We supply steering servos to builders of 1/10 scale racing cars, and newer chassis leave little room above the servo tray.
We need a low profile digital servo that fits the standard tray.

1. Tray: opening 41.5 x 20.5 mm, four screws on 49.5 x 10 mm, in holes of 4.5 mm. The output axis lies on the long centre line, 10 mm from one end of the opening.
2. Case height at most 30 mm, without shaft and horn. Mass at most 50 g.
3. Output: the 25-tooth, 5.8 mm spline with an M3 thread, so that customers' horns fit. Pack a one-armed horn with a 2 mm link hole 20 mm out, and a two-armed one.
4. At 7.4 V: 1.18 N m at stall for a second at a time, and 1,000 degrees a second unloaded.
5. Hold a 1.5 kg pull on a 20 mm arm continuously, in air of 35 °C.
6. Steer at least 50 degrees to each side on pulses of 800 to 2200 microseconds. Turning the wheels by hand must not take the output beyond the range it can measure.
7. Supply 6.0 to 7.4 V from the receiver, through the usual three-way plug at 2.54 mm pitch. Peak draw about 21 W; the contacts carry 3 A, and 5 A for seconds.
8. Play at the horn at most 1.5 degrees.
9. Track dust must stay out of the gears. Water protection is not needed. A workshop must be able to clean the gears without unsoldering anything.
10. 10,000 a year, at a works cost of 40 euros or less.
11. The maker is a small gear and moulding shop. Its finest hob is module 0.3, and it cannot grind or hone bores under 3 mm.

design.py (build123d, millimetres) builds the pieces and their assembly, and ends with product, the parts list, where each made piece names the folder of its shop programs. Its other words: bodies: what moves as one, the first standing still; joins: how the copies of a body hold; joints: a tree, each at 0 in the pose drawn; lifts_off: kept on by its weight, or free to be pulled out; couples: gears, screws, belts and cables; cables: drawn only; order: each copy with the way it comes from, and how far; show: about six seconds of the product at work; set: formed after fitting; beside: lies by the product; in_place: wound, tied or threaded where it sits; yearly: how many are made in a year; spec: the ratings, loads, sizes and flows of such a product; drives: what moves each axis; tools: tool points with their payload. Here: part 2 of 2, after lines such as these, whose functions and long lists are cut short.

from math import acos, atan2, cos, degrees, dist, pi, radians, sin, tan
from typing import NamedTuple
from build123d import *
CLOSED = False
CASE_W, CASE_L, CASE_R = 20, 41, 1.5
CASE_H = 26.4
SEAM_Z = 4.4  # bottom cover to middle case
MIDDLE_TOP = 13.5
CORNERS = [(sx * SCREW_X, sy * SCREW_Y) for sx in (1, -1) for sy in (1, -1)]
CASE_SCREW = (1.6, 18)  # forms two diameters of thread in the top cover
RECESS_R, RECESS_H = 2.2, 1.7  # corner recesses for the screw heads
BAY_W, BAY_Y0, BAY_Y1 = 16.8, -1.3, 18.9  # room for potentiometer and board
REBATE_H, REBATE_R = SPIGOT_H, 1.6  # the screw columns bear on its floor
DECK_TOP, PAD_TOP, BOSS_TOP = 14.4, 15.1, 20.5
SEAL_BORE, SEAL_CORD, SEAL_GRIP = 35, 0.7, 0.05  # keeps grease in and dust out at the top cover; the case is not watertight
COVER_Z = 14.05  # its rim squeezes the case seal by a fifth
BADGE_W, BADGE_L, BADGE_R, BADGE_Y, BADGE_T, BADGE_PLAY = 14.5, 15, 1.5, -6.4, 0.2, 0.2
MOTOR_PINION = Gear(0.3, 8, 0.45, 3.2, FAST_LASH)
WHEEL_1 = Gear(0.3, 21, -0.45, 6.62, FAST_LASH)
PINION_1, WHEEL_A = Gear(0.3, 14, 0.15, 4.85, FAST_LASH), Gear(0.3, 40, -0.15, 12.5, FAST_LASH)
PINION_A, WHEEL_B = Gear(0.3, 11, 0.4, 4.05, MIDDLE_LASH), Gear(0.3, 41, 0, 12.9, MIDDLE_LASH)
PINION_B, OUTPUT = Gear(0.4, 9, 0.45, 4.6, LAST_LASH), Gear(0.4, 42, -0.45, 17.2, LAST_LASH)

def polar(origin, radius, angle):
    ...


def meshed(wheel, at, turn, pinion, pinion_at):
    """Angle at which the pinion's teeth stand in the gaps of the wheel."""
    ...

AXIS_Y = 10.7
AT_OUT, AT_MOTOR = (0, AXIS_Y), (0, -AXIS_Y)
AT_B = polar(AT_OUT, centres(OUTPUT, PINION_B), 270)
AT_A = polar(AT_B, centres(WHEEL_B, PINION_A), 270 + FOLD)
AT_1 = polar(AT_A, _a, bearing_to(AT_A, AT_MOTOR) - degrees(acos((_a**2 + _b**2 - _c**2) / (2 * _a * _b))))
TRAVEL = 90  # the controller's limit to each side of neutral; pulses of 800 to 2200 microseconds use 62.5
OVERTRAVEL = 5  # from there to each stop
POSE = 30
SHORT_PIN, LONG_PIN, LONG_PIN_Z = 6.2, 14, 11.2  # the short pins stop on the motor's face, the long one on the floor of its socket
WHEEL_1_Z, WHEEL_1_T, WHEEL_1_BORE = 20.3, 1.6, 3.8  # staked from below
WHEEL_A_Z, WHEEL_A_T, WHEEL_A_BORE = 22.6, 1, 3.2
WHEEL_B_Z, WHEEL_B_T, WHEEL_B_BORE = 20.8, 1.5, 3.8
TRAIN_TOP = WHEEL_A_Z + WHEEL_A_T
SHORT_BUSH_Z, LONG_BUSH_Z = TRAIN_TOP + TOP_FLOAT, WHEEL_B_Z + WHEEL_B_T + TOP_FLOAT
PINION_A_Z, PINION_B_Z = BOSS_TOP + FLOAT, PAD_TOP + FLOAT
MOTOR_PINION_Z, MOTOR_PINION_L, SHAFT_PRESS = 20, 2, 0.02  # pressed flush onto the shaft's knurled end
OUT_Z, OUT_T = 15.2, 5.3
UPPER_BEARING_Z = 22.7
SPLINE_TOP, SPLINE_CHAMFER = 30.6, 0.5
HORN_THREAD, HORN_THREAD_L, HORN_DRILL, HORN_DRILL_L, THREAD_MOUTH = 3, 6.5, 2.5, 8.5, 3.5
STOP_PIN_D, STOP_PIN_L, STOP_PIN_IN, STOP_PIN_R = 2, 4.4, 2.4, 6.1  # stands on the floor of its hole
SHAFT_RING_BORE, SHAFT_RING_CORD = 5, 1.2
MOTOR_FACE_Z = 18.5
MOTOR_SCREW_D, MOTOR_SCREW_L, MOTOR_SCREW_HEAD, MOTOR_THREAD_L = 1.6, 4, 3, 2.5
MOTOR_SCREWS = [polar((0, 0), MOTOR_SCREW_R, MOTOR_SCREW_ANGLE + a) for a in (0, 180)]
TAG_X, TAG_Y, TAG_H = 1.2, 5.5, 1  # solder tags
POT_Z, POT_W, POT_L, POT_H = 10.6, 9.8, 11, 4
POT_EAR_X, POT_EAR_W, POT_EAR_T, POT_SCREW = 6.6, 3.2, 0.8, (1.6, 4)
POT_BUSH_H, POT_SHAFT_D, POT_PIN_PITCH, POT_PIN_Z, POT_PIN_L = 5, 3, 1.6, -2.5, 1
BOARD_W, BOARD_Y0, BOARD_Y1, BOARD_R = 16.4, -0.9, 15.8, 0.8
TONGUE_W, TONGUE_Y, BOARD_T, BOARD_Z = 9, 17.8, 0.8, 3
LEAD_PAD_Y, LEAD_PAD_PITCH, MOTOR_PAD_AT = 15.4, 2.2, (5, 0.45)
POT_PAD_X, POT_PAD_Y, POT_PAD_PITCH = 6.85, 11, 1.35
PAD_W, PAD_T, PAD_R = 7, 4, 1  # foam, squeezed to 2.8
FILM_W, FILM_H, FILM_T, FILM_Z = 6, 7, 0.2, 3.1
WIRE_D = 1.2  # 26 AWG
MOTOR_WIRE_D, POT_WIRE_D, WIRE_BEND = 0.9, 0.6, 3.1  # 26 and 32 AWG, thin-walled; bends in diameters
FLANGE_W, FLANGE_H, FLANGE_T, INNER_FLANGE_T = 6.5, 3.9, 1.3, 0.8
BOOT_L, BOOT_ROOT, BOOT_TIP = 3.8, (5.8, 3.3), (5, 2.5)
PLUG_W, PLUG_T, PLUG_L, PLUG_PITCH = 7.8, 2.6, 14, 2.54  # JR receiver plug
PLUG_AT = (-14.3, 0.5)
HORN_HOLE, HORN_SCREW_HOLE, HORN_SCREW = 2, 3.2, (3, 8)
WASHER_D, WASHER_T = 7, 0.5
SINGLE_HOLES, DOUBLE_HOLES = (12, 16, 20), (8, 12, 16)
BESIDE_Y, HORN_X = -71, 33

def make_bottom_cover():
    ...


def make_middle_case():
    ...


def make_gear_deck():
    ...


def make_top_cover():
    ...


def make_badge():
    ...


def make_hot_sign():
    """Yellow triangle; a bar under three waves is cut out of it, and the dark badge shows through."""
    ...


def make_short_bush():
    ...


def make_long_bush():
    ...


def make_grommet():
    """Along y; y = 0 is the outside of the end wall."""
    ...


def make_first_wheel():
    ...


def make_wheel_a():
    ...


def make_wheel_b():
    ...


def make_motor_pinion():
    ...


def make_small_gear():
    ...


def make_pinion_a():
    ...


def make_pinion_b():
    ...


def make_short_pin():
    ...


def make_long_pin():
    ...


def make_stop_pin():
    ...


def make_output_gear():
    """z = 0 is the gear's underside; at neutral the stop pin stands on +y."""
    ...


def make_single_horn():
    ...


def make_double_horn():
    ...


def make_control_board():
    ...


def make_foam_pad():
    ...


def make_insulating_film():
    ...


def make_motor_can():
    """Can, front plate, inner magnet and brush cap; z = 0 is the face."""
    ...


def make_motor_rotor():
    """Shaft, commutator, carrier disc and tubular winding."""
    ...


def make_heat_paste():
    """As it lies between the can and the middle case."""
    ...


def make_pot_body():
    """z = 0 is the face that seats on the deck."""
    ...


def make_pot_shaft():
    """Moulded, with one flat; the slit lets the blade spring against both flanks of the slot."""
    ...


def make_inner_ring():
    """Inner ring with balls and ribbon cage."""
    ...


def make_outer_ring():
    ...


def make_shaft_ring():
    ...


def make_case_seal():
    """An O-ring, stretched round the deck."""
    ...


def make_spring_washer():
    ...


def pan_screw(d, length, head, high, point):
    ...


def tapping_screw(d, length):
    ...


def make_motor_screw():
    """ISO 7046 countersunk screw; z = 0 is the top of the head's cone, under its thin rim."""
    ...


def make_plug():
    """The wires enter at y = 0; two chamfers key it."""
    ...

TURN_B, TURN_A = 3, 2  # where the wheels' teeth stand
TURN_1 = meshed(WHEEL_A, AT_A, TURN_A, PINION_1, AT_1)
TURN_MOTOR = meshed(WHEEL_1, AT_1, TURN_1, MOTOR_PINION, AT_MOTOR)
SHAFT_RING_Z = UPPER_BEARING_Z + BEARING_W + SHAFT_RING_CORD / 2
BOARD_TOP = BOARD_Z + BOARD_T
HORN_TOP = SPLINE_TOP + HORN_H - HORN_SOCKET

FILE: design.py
def stand(at, z, turn=0):
    return Location((*at, z), (0, 0, turn))


def lying(screw, x, y, lean):
    """A screw on the bench, along x, on its head's rim and its point."""
    turn = Rotation(0, -90 - lean, 0)
    return Location((x, y, -(turn * screw).bounding_box().min.Z)) * turn


if __name__ == "__main__":
    output = stand(AT_OUT, OUT_Z, POSE)
    flip = Rotation(180, 0, 0)
    inner_ring, outer_ring, short_pin, short_bush = make_inner_ring(), make_outer_ring(), make_short_pin(), make_short_bush()
    motor_screw, pot_screw, case_screw = make_motor_screw(), tapping_screw(*POT_SCREW), tapping_screw(*CASE_SCREW)
    horn_screw = pan_screw(*HORN_SCREW, 5.6, 2.4, 0.36)
    if CLOSED:
        cover, single, on_horn = Location(), stand(AT_OUT, HORN_TOP, POSE) * flip, stand(AT_OUT, HORN_TOP + WASHER_T)
        washer = stand(AT_OUT, HORN_TOP)
        case_screws = [stand(corner, RECESS_H) * flip for corner in CORNERS]
    else:
        cover, single = stand((0, BESIDE_Y), -COVER_Z, 90), stand((HORN_X, BESIDE_Y - 5), 0, 90)
        on_horn, washer = stand((-24, BESIDE_Y + 19), 0, 270) * lying(horn_screw, 0, 0, 9.7), stand((-17, BESIDE_Y + 13.8), 0)
        case_screws = [lying(case_screw, 4 + 3 * k, BESIDE_Y + 12.5 + 4 * k, 2.45) for k in range(4)]
    assembly = Compound(children=[
        Location() * make_bottom_cover(),  # Bottom cover-1
        Location((0, 0, SEAM_Z)) * make_middle_case(),  # Middle case-1
        Location() * make_gear_deck(),  # Gear deck-1
        Location((0, 0, MIDDLE_TOP + SEAL_CORD / 2)) * make_case_seal(),  # Case seal-1
        stand(AT_MOTOR, MOTOR_FACE_Z) * make_motor_can(),  # Motor can-1
        stand(AT_MOTOR, SEAM_Z + REBATE_H) * make_heat_paste(),  # Heat paste-1
        stand(AT_MOTOR, MOTOR_FACE_Z, TURN_MOTOR) * make_motor_rotor(),  # Motor rotor-1
        *[stand((x, y - AXIS_Y), BOSS_TOP, 20) * motor_screw for x, y in MOTOR_SCREWS],  # Motor screw
        stand(AT_MOTOR, MOTOR_PINION_Z, TURN_MOTOR) * make_motor_pinion(),  # Motor pinion-1
        *[stand(at, MOTOR_FACE_Z) * short_pin for at in (AT_1, AT_A)],  # Short pin
        stand(AT_B, LONG_PIN_Z) * make_long_pin(),  # Long pin-1
        stand(AT_1, WHEEL_1_Z + WHEEL_1_T, TURN_1) * flip * make_first_wheel(),  # First wheel-1
        stand(AT_1, TRAIN_TOP, TURN_1) * flip * make_small_gear(),  # Small gear-1
        stand(AT_A, WHEEL_A_Z, TURN_A) * make_wheel_a(),  # Wheel A-1
        stand(AT_A, PINION_A_Z, meshed(WHEEL_B, AT_B, TURN_B, PINION_A, AT_A)) * make_pinion_a(),  # Pinion A-1
        stand(AT_B, WHEEL_B_Z, TURN_B) * make_wheel_b(),  # Wheel B-1
        stand(AT_B, PINION_B_Z, meshed(OUTPUT, AT_OUT, POSE, PINION_B, AT_B)) * make_pinion_b(),  # Pinion B-1
        output * make_output_gear(),  # Output gear-1
        output * Location((0, STOP_PIN_R, OUT_T - STOP_PIN_IN)) * make_stop_pin(),  # Stop pin-1
        *[stand(AT_OUT, z) * inner_ring for z in (OUT_Z, UPPER_BEARING_Z)],  # Bearing inner ring
        *[stand(AT_OUT, z) * outer_ring for z in (OUT_Z, UPPER_BEARING_Z)],  # Bearing outer ring
        stand(AT_OUT, SHAFT_RING_Z) * make_shaft_ring(),  # Shaft ring-1
        stand(AT_OUT, POT_Z) * make_pot_body(),  # Potentiometer-1
        stand(AT_OUT, POT_Z, POSE) * make_pot_shaft(),  # Potentiometer shaft-1
        *[stand((side * POT_EAR_X, AXIS_Y), POT_Z - POT_EAR_T) * flip * pot_screw for side in (1, -1)],  # Potentiometer screw
        Location((0, 0, BOARD_TOP), (0, 180, 0)) * make_control_board(),  # Control board-1
        stand((0, AXIS_Y - 1), BOARD_TOP) * make_foam_pad(),  # Foam pad-1
        Location((0, BAY_Y0, FILM_Z + FILM_H / 2), (-90, 0, 0)) * make_insulating_film(),  # Insulating film-1
        Location((0, CASE_L / 2, SEAM_Z)) * make_grommet(),  # Grommet-1
        stand(PLUG_AT, 0) * make_plug(),  # Plug-1
        cover * make_top_cover(),  # Top cover-1
        cover * Location((0, BADGE_Y, CASE_H - BADGE_T)) * make_badge(),  # Badge-1
        cover * Location((0, BADGE_Y, CASE_H)) * make_hot_sign(),  # Hot sign-1
        *[cover * stand(at, SHORT_BUSH_Z) * short_bush for at in (AT_1, AT_A)],  # Short bush
        cover * stand(AT_B, LONG_BUSH_Z) * make_long_bush(),  # Long bush-1
        *[place * case_screw for place in case_screws],  # Case screw
        single * make_single_horn(),  # Single horn-1
        stand((-HORN_X, BESIDE_Y + 9), 0, 90) * make_double_horn(),  # Double horn-1
        washer * make_spring_washer(),  # Spring washer-1
        on_horn * horn_screw,  # Horn screw-1
    ])

BLACK, STEEL, ANODISED = "#1b1b1d plastic", "#9a9a98 steel", "#a2a3a5 anodised aluminium"
MOTOR = "coreless DC motor 1615, 7.4 V 1.4 A continuous, 1.1 ohm, 2.95 mNm/A, 23600 rpm and 0.1 A free, 11.5 mNm at 4 A, knurled shaft"
POT = "servo potentiometer 5 kOhm, 220 degrees, split D shaft"
BEARING = "ball bearing MR106 open, 6 x 10 x 2.5"
UP, DOWN = [0, 0, 1], [0, 0, -1]
COVER_GROUP = ["Top cover-1", "Badge-1", "Hot sign-1", "Short bush-1", "Short bush-2", "Long bush-1"]
HORN_GROUP = ["Single horn-1", "Spring washer-1", "Horn screw-1"]
CASE_SCREWS = [f"Case screw-{k}" for k in (1, 2, 3, 4)]


def made(folder, material, finish):
    return {"folder": folder, "material": material, "finish": finish}


def spindle(name, body, at, z):
    return {"name": name, "type": "hinge", "on": "case", "moves": body, "at": [*at, z], "axis": UP}


def stage(follows, drive, pinion, wheel, between):
    return {"follows": follows, "drive": drive, "ratio": -wheel.teeth / pinion.teeth, "between": between}


def wire(d, colour, *points):
    return {"d": d, "finish": f"{colour} plastic", "through": [["case", list(at), list(way)] for at, way in points]}


def lead_wire(k):
    """From the board through the grommet, then round behind the case to the plug."""
    x, z, (px, py), bend = k * WIRE_D, 1.9 - k * WIRE_D, PLUG_AT, 3.9
    tip, dive = CASE_L / 2 + FLANGE_T + BOOT_L, radians(25 + 20 * k)
    return wire(WIRE_D, "black", ((k * LEAD_PAD_PITCH, LEAD_PAD_Y - 1, SEAM_Z), (0, 1, 0)), ((x, BAY_Y1, SEAM_Z), (0, 1, 0)), ((x, tip, SEAM_Z), (0, 1, 0)),
                ((x - bend * cos(dive), tip + bend, SEAM_Z - bend * sin(dive)), (-cos(dive), 0, -sin(dive))),
                ((px + bend, tip + bend, z), (-1, 0, 0)), ((px, tip, z), (0, -1, 0)), ((px - k * PLUG_PITCH, py, PLUG_T / 2), (0, -1, 0)))


def motor_wire(side, colour):
    """27 long, looped under the motor, so that the board can be soldered beside the case."""
    x, z, r = side * TAG_X, BOARD_Z - MOTOR_WIRE_D / 2, WIRE_BEND * MOTOR_WIRE_D
    return wire(MOTOR_WIRE_D, colour, ((x, TAG_Y - AXIS_Y, z), (0, -1, 0)), ((x, -AXIS_Y, z), (0, -1, 0)), ((x + side * r, -AXIS_Y - r, z), (side, 0, 0)),
                ((x + 2 * side * r, -AXIS_Y, z), (0, 1, 0)), ((side * MOTOR_PAD_AT[0], MOTOR_PAD_AT[1], z), (0, 1, 0)))


def pot_wire(k, colour):
    """20 to 26 long: folded down onto the board, then led round the foam pad."""
    x, y, z, r, apart = k * POT_PIN_PITCH, AXIS_Y - POT_L / 2 - POT_PIN_L, POT_Z + POT_PIN_Z, WIRE_BEND * POT_WIRE_D, POT_WIRE_D + 0.2
    fold, low = BOARD_Y0 + POT_WIRE_D / 2 + r, z - 2 * r
    row, lane = fold + r + (k + 1) * apart, (k - 2) * apart - PAD_W / 2
    return wire(POT_WIRE_D, colour, ((x, y, z), (0, -1, 0)), ((x, fold, z), (0, -1, 0)), ((x, fold - r, z - r), DOWN), ((x, fold, low), (0, 1, 0)),
                ((x - r, row, low), (-1, 0, 0)), ((lane + r, row, low), (-1, 0, 0)), ((lane, row + r, low), (0, 1, 0)),
                ((-POT_PAD_X, POT_PAD_Y + k * POT_PAD_PITCH, BOARD_TOP + POT_WIRE_D / 2), (-0.6, 0.8, 0)))


product = {
    "name": "Low-profile coreless digital servo",
    "yearly": 10000,
    "pieces": {
        "Bottom cover": made("bottom_cover", "PA6-GF30", BLACK),
        "Middle case": made("middle_case", "aluminium 6061-T6", "#202022 satin anodised"),
        "Gear deck": made("gear_deck", "PA6-GF30", BLACK),
        "Top cover": made("top_cover", "PA6-GF30", BLACK),
        "Badge": made("badge", "PC", "#3a3a3c plastic"),
        "Hot sign": made("hot_sign", "PET", "#f2c200 plastic"),
        "Short bush": made("short_bush", "brass C360", "brass"),
        "Long bush": made("long_bush", "brass C360", "brass"),
        "Grommet": made("grommet", "rubber NBR", "black rubber"),
        "Motor pinion": made("motor_pinion", "brass C360", "brass"),
        "First wheel": made("first_wheel", "aluminium 7075-T6", ANODISED),
        "Wheel A": made("wheel_a", "aluminium 7075-T6", ANODISED),
        "Wheel B": made("wheel_b", "aluminium 7075-T6", ANODISED),
        # The pinions are case-hardened where they mesh; their spigots are stopped off and stay soft for staking.
        "Small gear": {**made("small_gear", "cold-heading steel C10C", STEEL), "set": True},
        "Pinion A": {**made("pinion_a", "cold-heading steel C10C", STEEL), "set": True},
        "Pinion B": {**made("pinion_b", "cold-heading steel C10C", STEEL), "set": True},
        "Output gear": {**made("output_gear", "aluminium 7075-T6", ANODISED),
                        "threads": [{"male": False, "d": HORN_THREAD, "pitch": 0.5, "from": [0, 0, SPLINE_TOP - OUT_Z], "to": [0, 0, SPLINE_TOP - OUT_Z - HORN_THREAD_L]}]},
        "Short pin": made("short_pin", "stainless steel 420", "polished steel"),
        "Long pin": made("long_pin", "stainless steel 420", "polished steel"),
        "Stop pin": made("stop_pin", "stainless steel 420", "polished steel"),
        "Control board": made("control_board", "FR4", "green"),
        "Foam pad": made("foam_pad", "foam", "dark grey foam"),
        "Insulating film": made("insulating_film", "PET", "clear"),
        "Single horn": made("single_horn", "PA6-GF30", BLACK),
        "Double horn": made("double_horn", "PA6-GF30", BLACK),
        "Motor can": {"bought": MOTOR, "material": "steel", "finish": "nickel", "grams": 13,
                      "threads": [{"male": False, "d": MOTOR_SCREW_D, "pitch": 0.35, "from": [x, y, 0], "to": [x, y, -MOTOR_THREAD_L]} for x, y in MOTOR_SCREWS]},
        "Motor rotor": {"bought": MOTOR, "material": "copper", "finish": "copper", "grams": 2},
        "Heat paste": {"bought": "heat-conducting silicone paste 1.5 W/mK, self-curing", "material": "silicone", "finish": "white rubber", "grams": 0.1},
        "Motor screw": {"bought": "countersunk cross-recess screw ISO 7046 M1.6x4, with locking patch", "material": "steel", "finish": "nickel", "grams": 0.07,
                        "threads": [{"male": True, "d": MOTOR_SCREW_D, "pitch": 0.35, "from": [0, 0, -0.8], "to": [0, 0, -MOTOR_SCREW_L]}]},
        "Bearing inner ring": {"bought": BEARING, "material": "steel", "finish": "polished steel", "grams": 0.3},
        "Bearing outer ring": {"bought": BEARING, "material": "steel", "finish": "polished steel", "grams": 0.28},
        "Shaft ring": {"bought": f"ORING {SHAFT_RING_BORE}x{SHAFT_RING_CORD}"},
        "Case seal": {"bought": f"O-ring {SEAL_BORE} x {SEAL_CORD} NBR", "material": "rubber NBR", "finish": "black rubber", "grams": 0.05},
        "Potentiometer": {"bought": POT, "material": "PBT-GF30", "finish": "black plastic", "grams": 1},
        "Potentiometer shaft": {"bought": POT, "material": "acetal (POM)", "finish": "black plastic", "grams": 0.2},
        "Potentiometer screw": {"bought": "TAPPING {}x{}".format(*POT_SCREW)},
        "Case screw": {"bought": "TAPPING {}x{}".format(*CASE_SCREW)},
        "Horn screw": {"bought": "ISO7045 M{}x{}".format(*HORN_SCREW)},
        "Spring washer": {"bought": f"DIN137 M{HORN_THREAD}"},
        "Plug": {"bought": "JR receiver plug, 3 way, 2.54 pitch, DC supply 7.4 V 3 A (5 A for seconds) and signal", "material": "PA6", "finish": "black plastic", "grams": 0.5},
    },
    "bodies": {
        "case": ["Bottom cover-1"],
        "rotor": ["Motor rotor-1", "Motor pinion-1"],
        "gear 1": ["First wheel-1", "Small gear-1"],
        "gear A": ["Wheel A-1", "Pinion A-1"],
        "gear B": ["Wheel B-1", "Pinion B-1"],
        "output": ["Output gear-1", "Stop pin-1", "Potentiometer shaft-1", "Bearing outer ring-1", "Bearing inner ring-2", "Shaft ring-1"]
        + (HORN_GROUP if CLOSED else ["Bearing outer ring-2"]),  # out of its seat in the cover, the upper outer ring rides along
    },
    "joins": [
        # Push fits, 0.04 tight; in use the case screws clamp the three together
        ["Gear deck-1", "Middle case-1", "press"], ["Bottom cover-1", "Middle case-1", "press"],
        # The O-rings are stretched on
        ["Case seal-1", "Gear deck-1", "press"], ["Shaft ring-1", "Output gear-1", "press"],
        ["Bearing inner ring-1", "Gear deck-1", "press"],
        ["Bearing outer ring-1", "Output gear-1", "press"], ["Bearing inner ring-2", "Output gear-1", "press"],
        # On their knurls
        ["Short pin-1", "Gear deck-1", "press"], ["Short pin-2", "Gear deck-1", "press"], ["Long pin-1", "Gear deck-1", "press"], ["Stop pin-1", "Output gear-1", "press"],
        ["Short bush-1", "Top cover-1", "press"], ["Short bush-2", "Top cover-1", "press"], ["Long bush-1", "Top cover-1", "press"],
        ["Motor pinion-1", "Motor rotor-1", "press"],
        # The staking punch has a pilot, which sizes the soft end of the bore last
        ["Small gear-1", "First wheel-1", "stake"], ["Pinion A-1", "Wheel A-1", "stake"], ["Pinion B-1", "Wheel B-1", "stake"],
        ["Heat paste-1", "Motor can-1", "glue"], ["Heat paste-1", "Middle case-1", "glue"],
        # Self-adhesive
        ["Badge-1", "Top cover-1", "glue"], ["Hot sign-1", "Badge-1", "glue"], ["Foam pad-1", "Control board-1", "glue"], ["Insulating film-1", "Middle case-1", "glue"],
    ],
    "joints": [
        {**spindle("output", "output", AT_OUT, OUT_Z), "range": [-TRAVEL - POSE, TRAVEL - POSE]},
        spindle("gear B", "gear B", AT_B, WHEEL_B_Z),
        {**spindle("gear A", "gear A", AT_A, WHEEL_A_Z), "lifts_off": not CLOSED},  # only the cover keeps it on its pin, and it keeps the others on theirs
        spindle("gear 1", "gear 1", AT_1, WHEEL_1_Z),
        spindle("rotor", "rotor", AT_MOTOR, MOTOR_FACE_Z),
    ],
    "couples": [
        stage("gear B", "output", PINION_B, OUTPUT, ["Pinion B-1", "Output gear-1"]),
        stage("gear A", "gear B", PINION_A, WHEEL_B, ["Pinion A-1", "Wheel B-1"]),
        stage("gear 1", "gear A", PINION_1, WHEEL_A, ["Small gear-1", "Wheel A-1"]),
        stage("rotor", "gear 1", MOTOR_PINION, WHEEL_1, ["Motor pinion-1", "First wheel-1"]),
    ],
    # Teeth, pins and bushes run in synthetic PTFE grease, friction 0.1 or less, at which the train passes 0.8 of the motor's torque.
    # Peak: U1 holds the motor to a mean of 4 A; (4 - 0.1) A x 2.95 mNm/A x 130.4 x 0.8 = 1.2 N m.
    #   Motor, bridge and wires have 1.33 ohm, so U3 is on for 0.72 of the time and the supply gives 2.9 A.
    # Speed: (7.4 V - 0.5 A x 1.33 ohm) / 2.95 mNm/A = 21800 rpm; / 130.4 = 1000 degrees a second.
    # Rated: 0.35 N m takes 1.24 A and loses 2.5 W warm, 2.1 of them in the winding. Paste (0.2 K/W) and case (20 K/W) hold the can
    #   at 75 C in air of 25 C; the winding (8 K/W) reaches 92 C and bears 125.
    "drives": [{"joint": "output", "by": ["Motor can-1", "Motor rotor-1"], "rated": 0.35, "peak": 1.18, "speed": 1000, "brake": False}],
    # The payload is a pull across the horn's outer hole, 0.29 N m; with the horn off it is put on the spline
    "tools": [{"on": "Single horn-1", "at": [*polar(AT_OUT, SINGLE_HOLES[-1], POSE), HORN_TOP], "payload_kg": 1.5} if CLOSED
              else {"on": "Output gear-1", "at": [*AT_OUT, SPLINE_TOP], "payload_kg": 1.5}],
    # Rails: 6.0 to 7.4 V from the receiver by the middle wire of the black lead, 0.5 A running, 2.9 A stalled, back by the wire on -x;
    #   3.3 V, 4 mA, from regulator U2 for controller U1 and the potentiometer.
    # Motor: bridge U3 (6 A, shuts off on a short or when hot), by two 26 AWG wires from M1. It reports the motor's current to U1, which holds it
    #   to 4 A by switching at 100 kHz, and trips by itself at 5 A. After 1.3 s of stall, 30 K in the winding, Q1 lowers that trip until 1.7 A flow, 1.2 A in a hot case.
    #   While the output turns, and for the first 20 ms of a start, U1 also holds the draw to 21 W; it reads the supply's voltage by a divider.
    # Potentiometer: three wires from RV1, its wiper to U1's converter.
    # Command: the wire on +x to U1. There is no brake and no stop button; cutting the supply stops the drive.
    # The lead is 80 long; 50 of it are drawn
    "cables": [lead_wire(1), lead_wire(0), lead_wire(-1), motor_wire(1, "red"), motor_wire(-1, "blue"),
               pot_wire(1, "black"), pot_wire(0, "yellow"), pot_wire(-1, "red")],
    "order": [
        {"put": ["Bottom cover-1"]},
        {"group": "board", "steps": [{"put": ["Control board-1"]}, {"put": ["Foam pad-1"], "from": UP, "travel": 5}]},
        {"put": ["@board"], "from": UP, "travel": 8},
        {"put": ["Grommet-1"], "from": UP, "travel": 8},
        {"group": "motor", "steps": [{"put": ["Motor can-1", "Motor rotor-1"]}, {"put": ["Motor pinion-1"], "from": UP, "travel": 5}]},
        {"group": "deck", "steps": [
            {"put": ["Gear deck-1"]},
            {"put": ["Bearing inner ring-1", "Bearing outer ring-1"], "from": UP, "travel": 8},
            {"put": ["@motor"], "from": DOWN, "travel": 15},
            {"put": ["Motor screw-1", "Motor screw-2"], "from": UP, "travel": 8},
            {"put": ["Short pin-1", "Short pin-2", "Long pin-1"], "from": UP, "travel": 15},
            {"put": ["Potentiometer-1", "Potentiometer shaft-1"], "from": DOWN, "travel": 15},
            {"put": ["Potentiometer screw-1", "Potentiometer screw-2"], "from": DOWN, "travel": 10}]},
        {"group": "housing", "steps": [
            {"put": ["Middle case-1"]},
            {"put": ["Insulating film-1"], "path": [[0, 1, 0], [0, 0, -12]]},
            {"put": ["@deck"], "from": UP, "travel": 20},
            {"put": ["Heat paste-1"], "in_place": "poured"}]},
        # Its five wires are soldered to the board beforehand, in the open, and fold in as the housing comes down.
        {"put": ["@housing"], "from": UP, "travel": 10},
        {"put": ["Case seal-1"], "from": UP, "travel": 15},
        # The potentiometer's blade stands in view and is turned to the slot's angle; the lower bearing guides the gear onto it.
        {"group": "output", "steps": [{"put": ["Output gear-1"]}, {"put": ["Stop pin-1"], "from": UP, "travel": 15}]},
        {"put": ["@output"], "from": UP, "travel": 12},
        {"group": "gear B", "steps": [{"put": ["Pinion B-1"]}, {"put": ["Wheel B-1"], "from": UP, "travel": 5}]},
        {"put": ["@gear B"], "from": UP, "travel": 18},
        {"group": "gear 1", "steps": [{"put": ["Small gear-1"]}, {"put": ["First wheel-1"], "from": DOWN, "travel": 5}]},
        {"put": ["@gear 1"], "from": UP, "travel": 12},
        {"group": "gear A", "steps": [{"put": ["Pinion A-1"]}, {"put": ["Wheel A-1"], "from": UP, "travel": 5}]},
        {"put": ["@gear A"], "from": UP, "travel": 12},
        # A sleeve on its inner ring and a pull stud in the horn's thread draw the upper bearing on, so that the lower bearing and the deck take no force.
        {"put": ["Bearing inner ring-2", "Bearing outer ring-2"], "from": UP, "travel": 12},
        {"put": ["Shaft ring-1"], "from": UP, "travel": 10},
        {"put": ["Plug-1"], "from": UP, "travel": 35},  # it comes crimped on the lead, which is soldered in with the board
        {"group": "cover", "steps": [
            {"put": ["Top cover-1"]},
            {"put": ["Short bush-1", "Short bush-2", "Long bush-1"], "from": DOWN, "travel": 15},
            {"put": ["Badge-1"], "from": UP, "travel": 5},
            {"put": ["Hot sign-1"], "from": UP, "travel": 5}]},
        {"put": ["@cover"], "from": UP, "travel": 25},
        {"put": CASE_SCREWS, "from": DOWN if CLOSED else UP, "travel": 25},
        {"put": ["Single horn-1", "Double horn-1"], "from": UP, "travel": 10},
        {"put": ["Spring washer-1"], "from": UP, "travel": 10},
        {"put": ["Horn screw-1"], "from": UP, "travel": 10},
    ],
    "beside": ["Double horn-1"] + ([] if CLOSED else COVER_GROUP + CASE_SCREWS + HORN_GROUP),
    "show": [{"move": {"output": angle - POSE}, "seconds": seconds} for angle, seconds in ((0, 0.6), (TRAVEL, 1.2), (-TRAVEL, 2), (45, 1.2), (0, 0.6), (POSE, 0.4))],
    "spec": {"grams": 41, "volts": 7.4, "watts": 21, "loads": [{"joint": "output", "newton_metres": 1.18}]},
}
if CLOSED:
    product["stops"] = [{"joint": "output", "at": side * (TRAVEL + OVERTRAVEL) - POSE, "between": ["Stop pin-1", "Top cover-1"]} for side in (1, -1)]
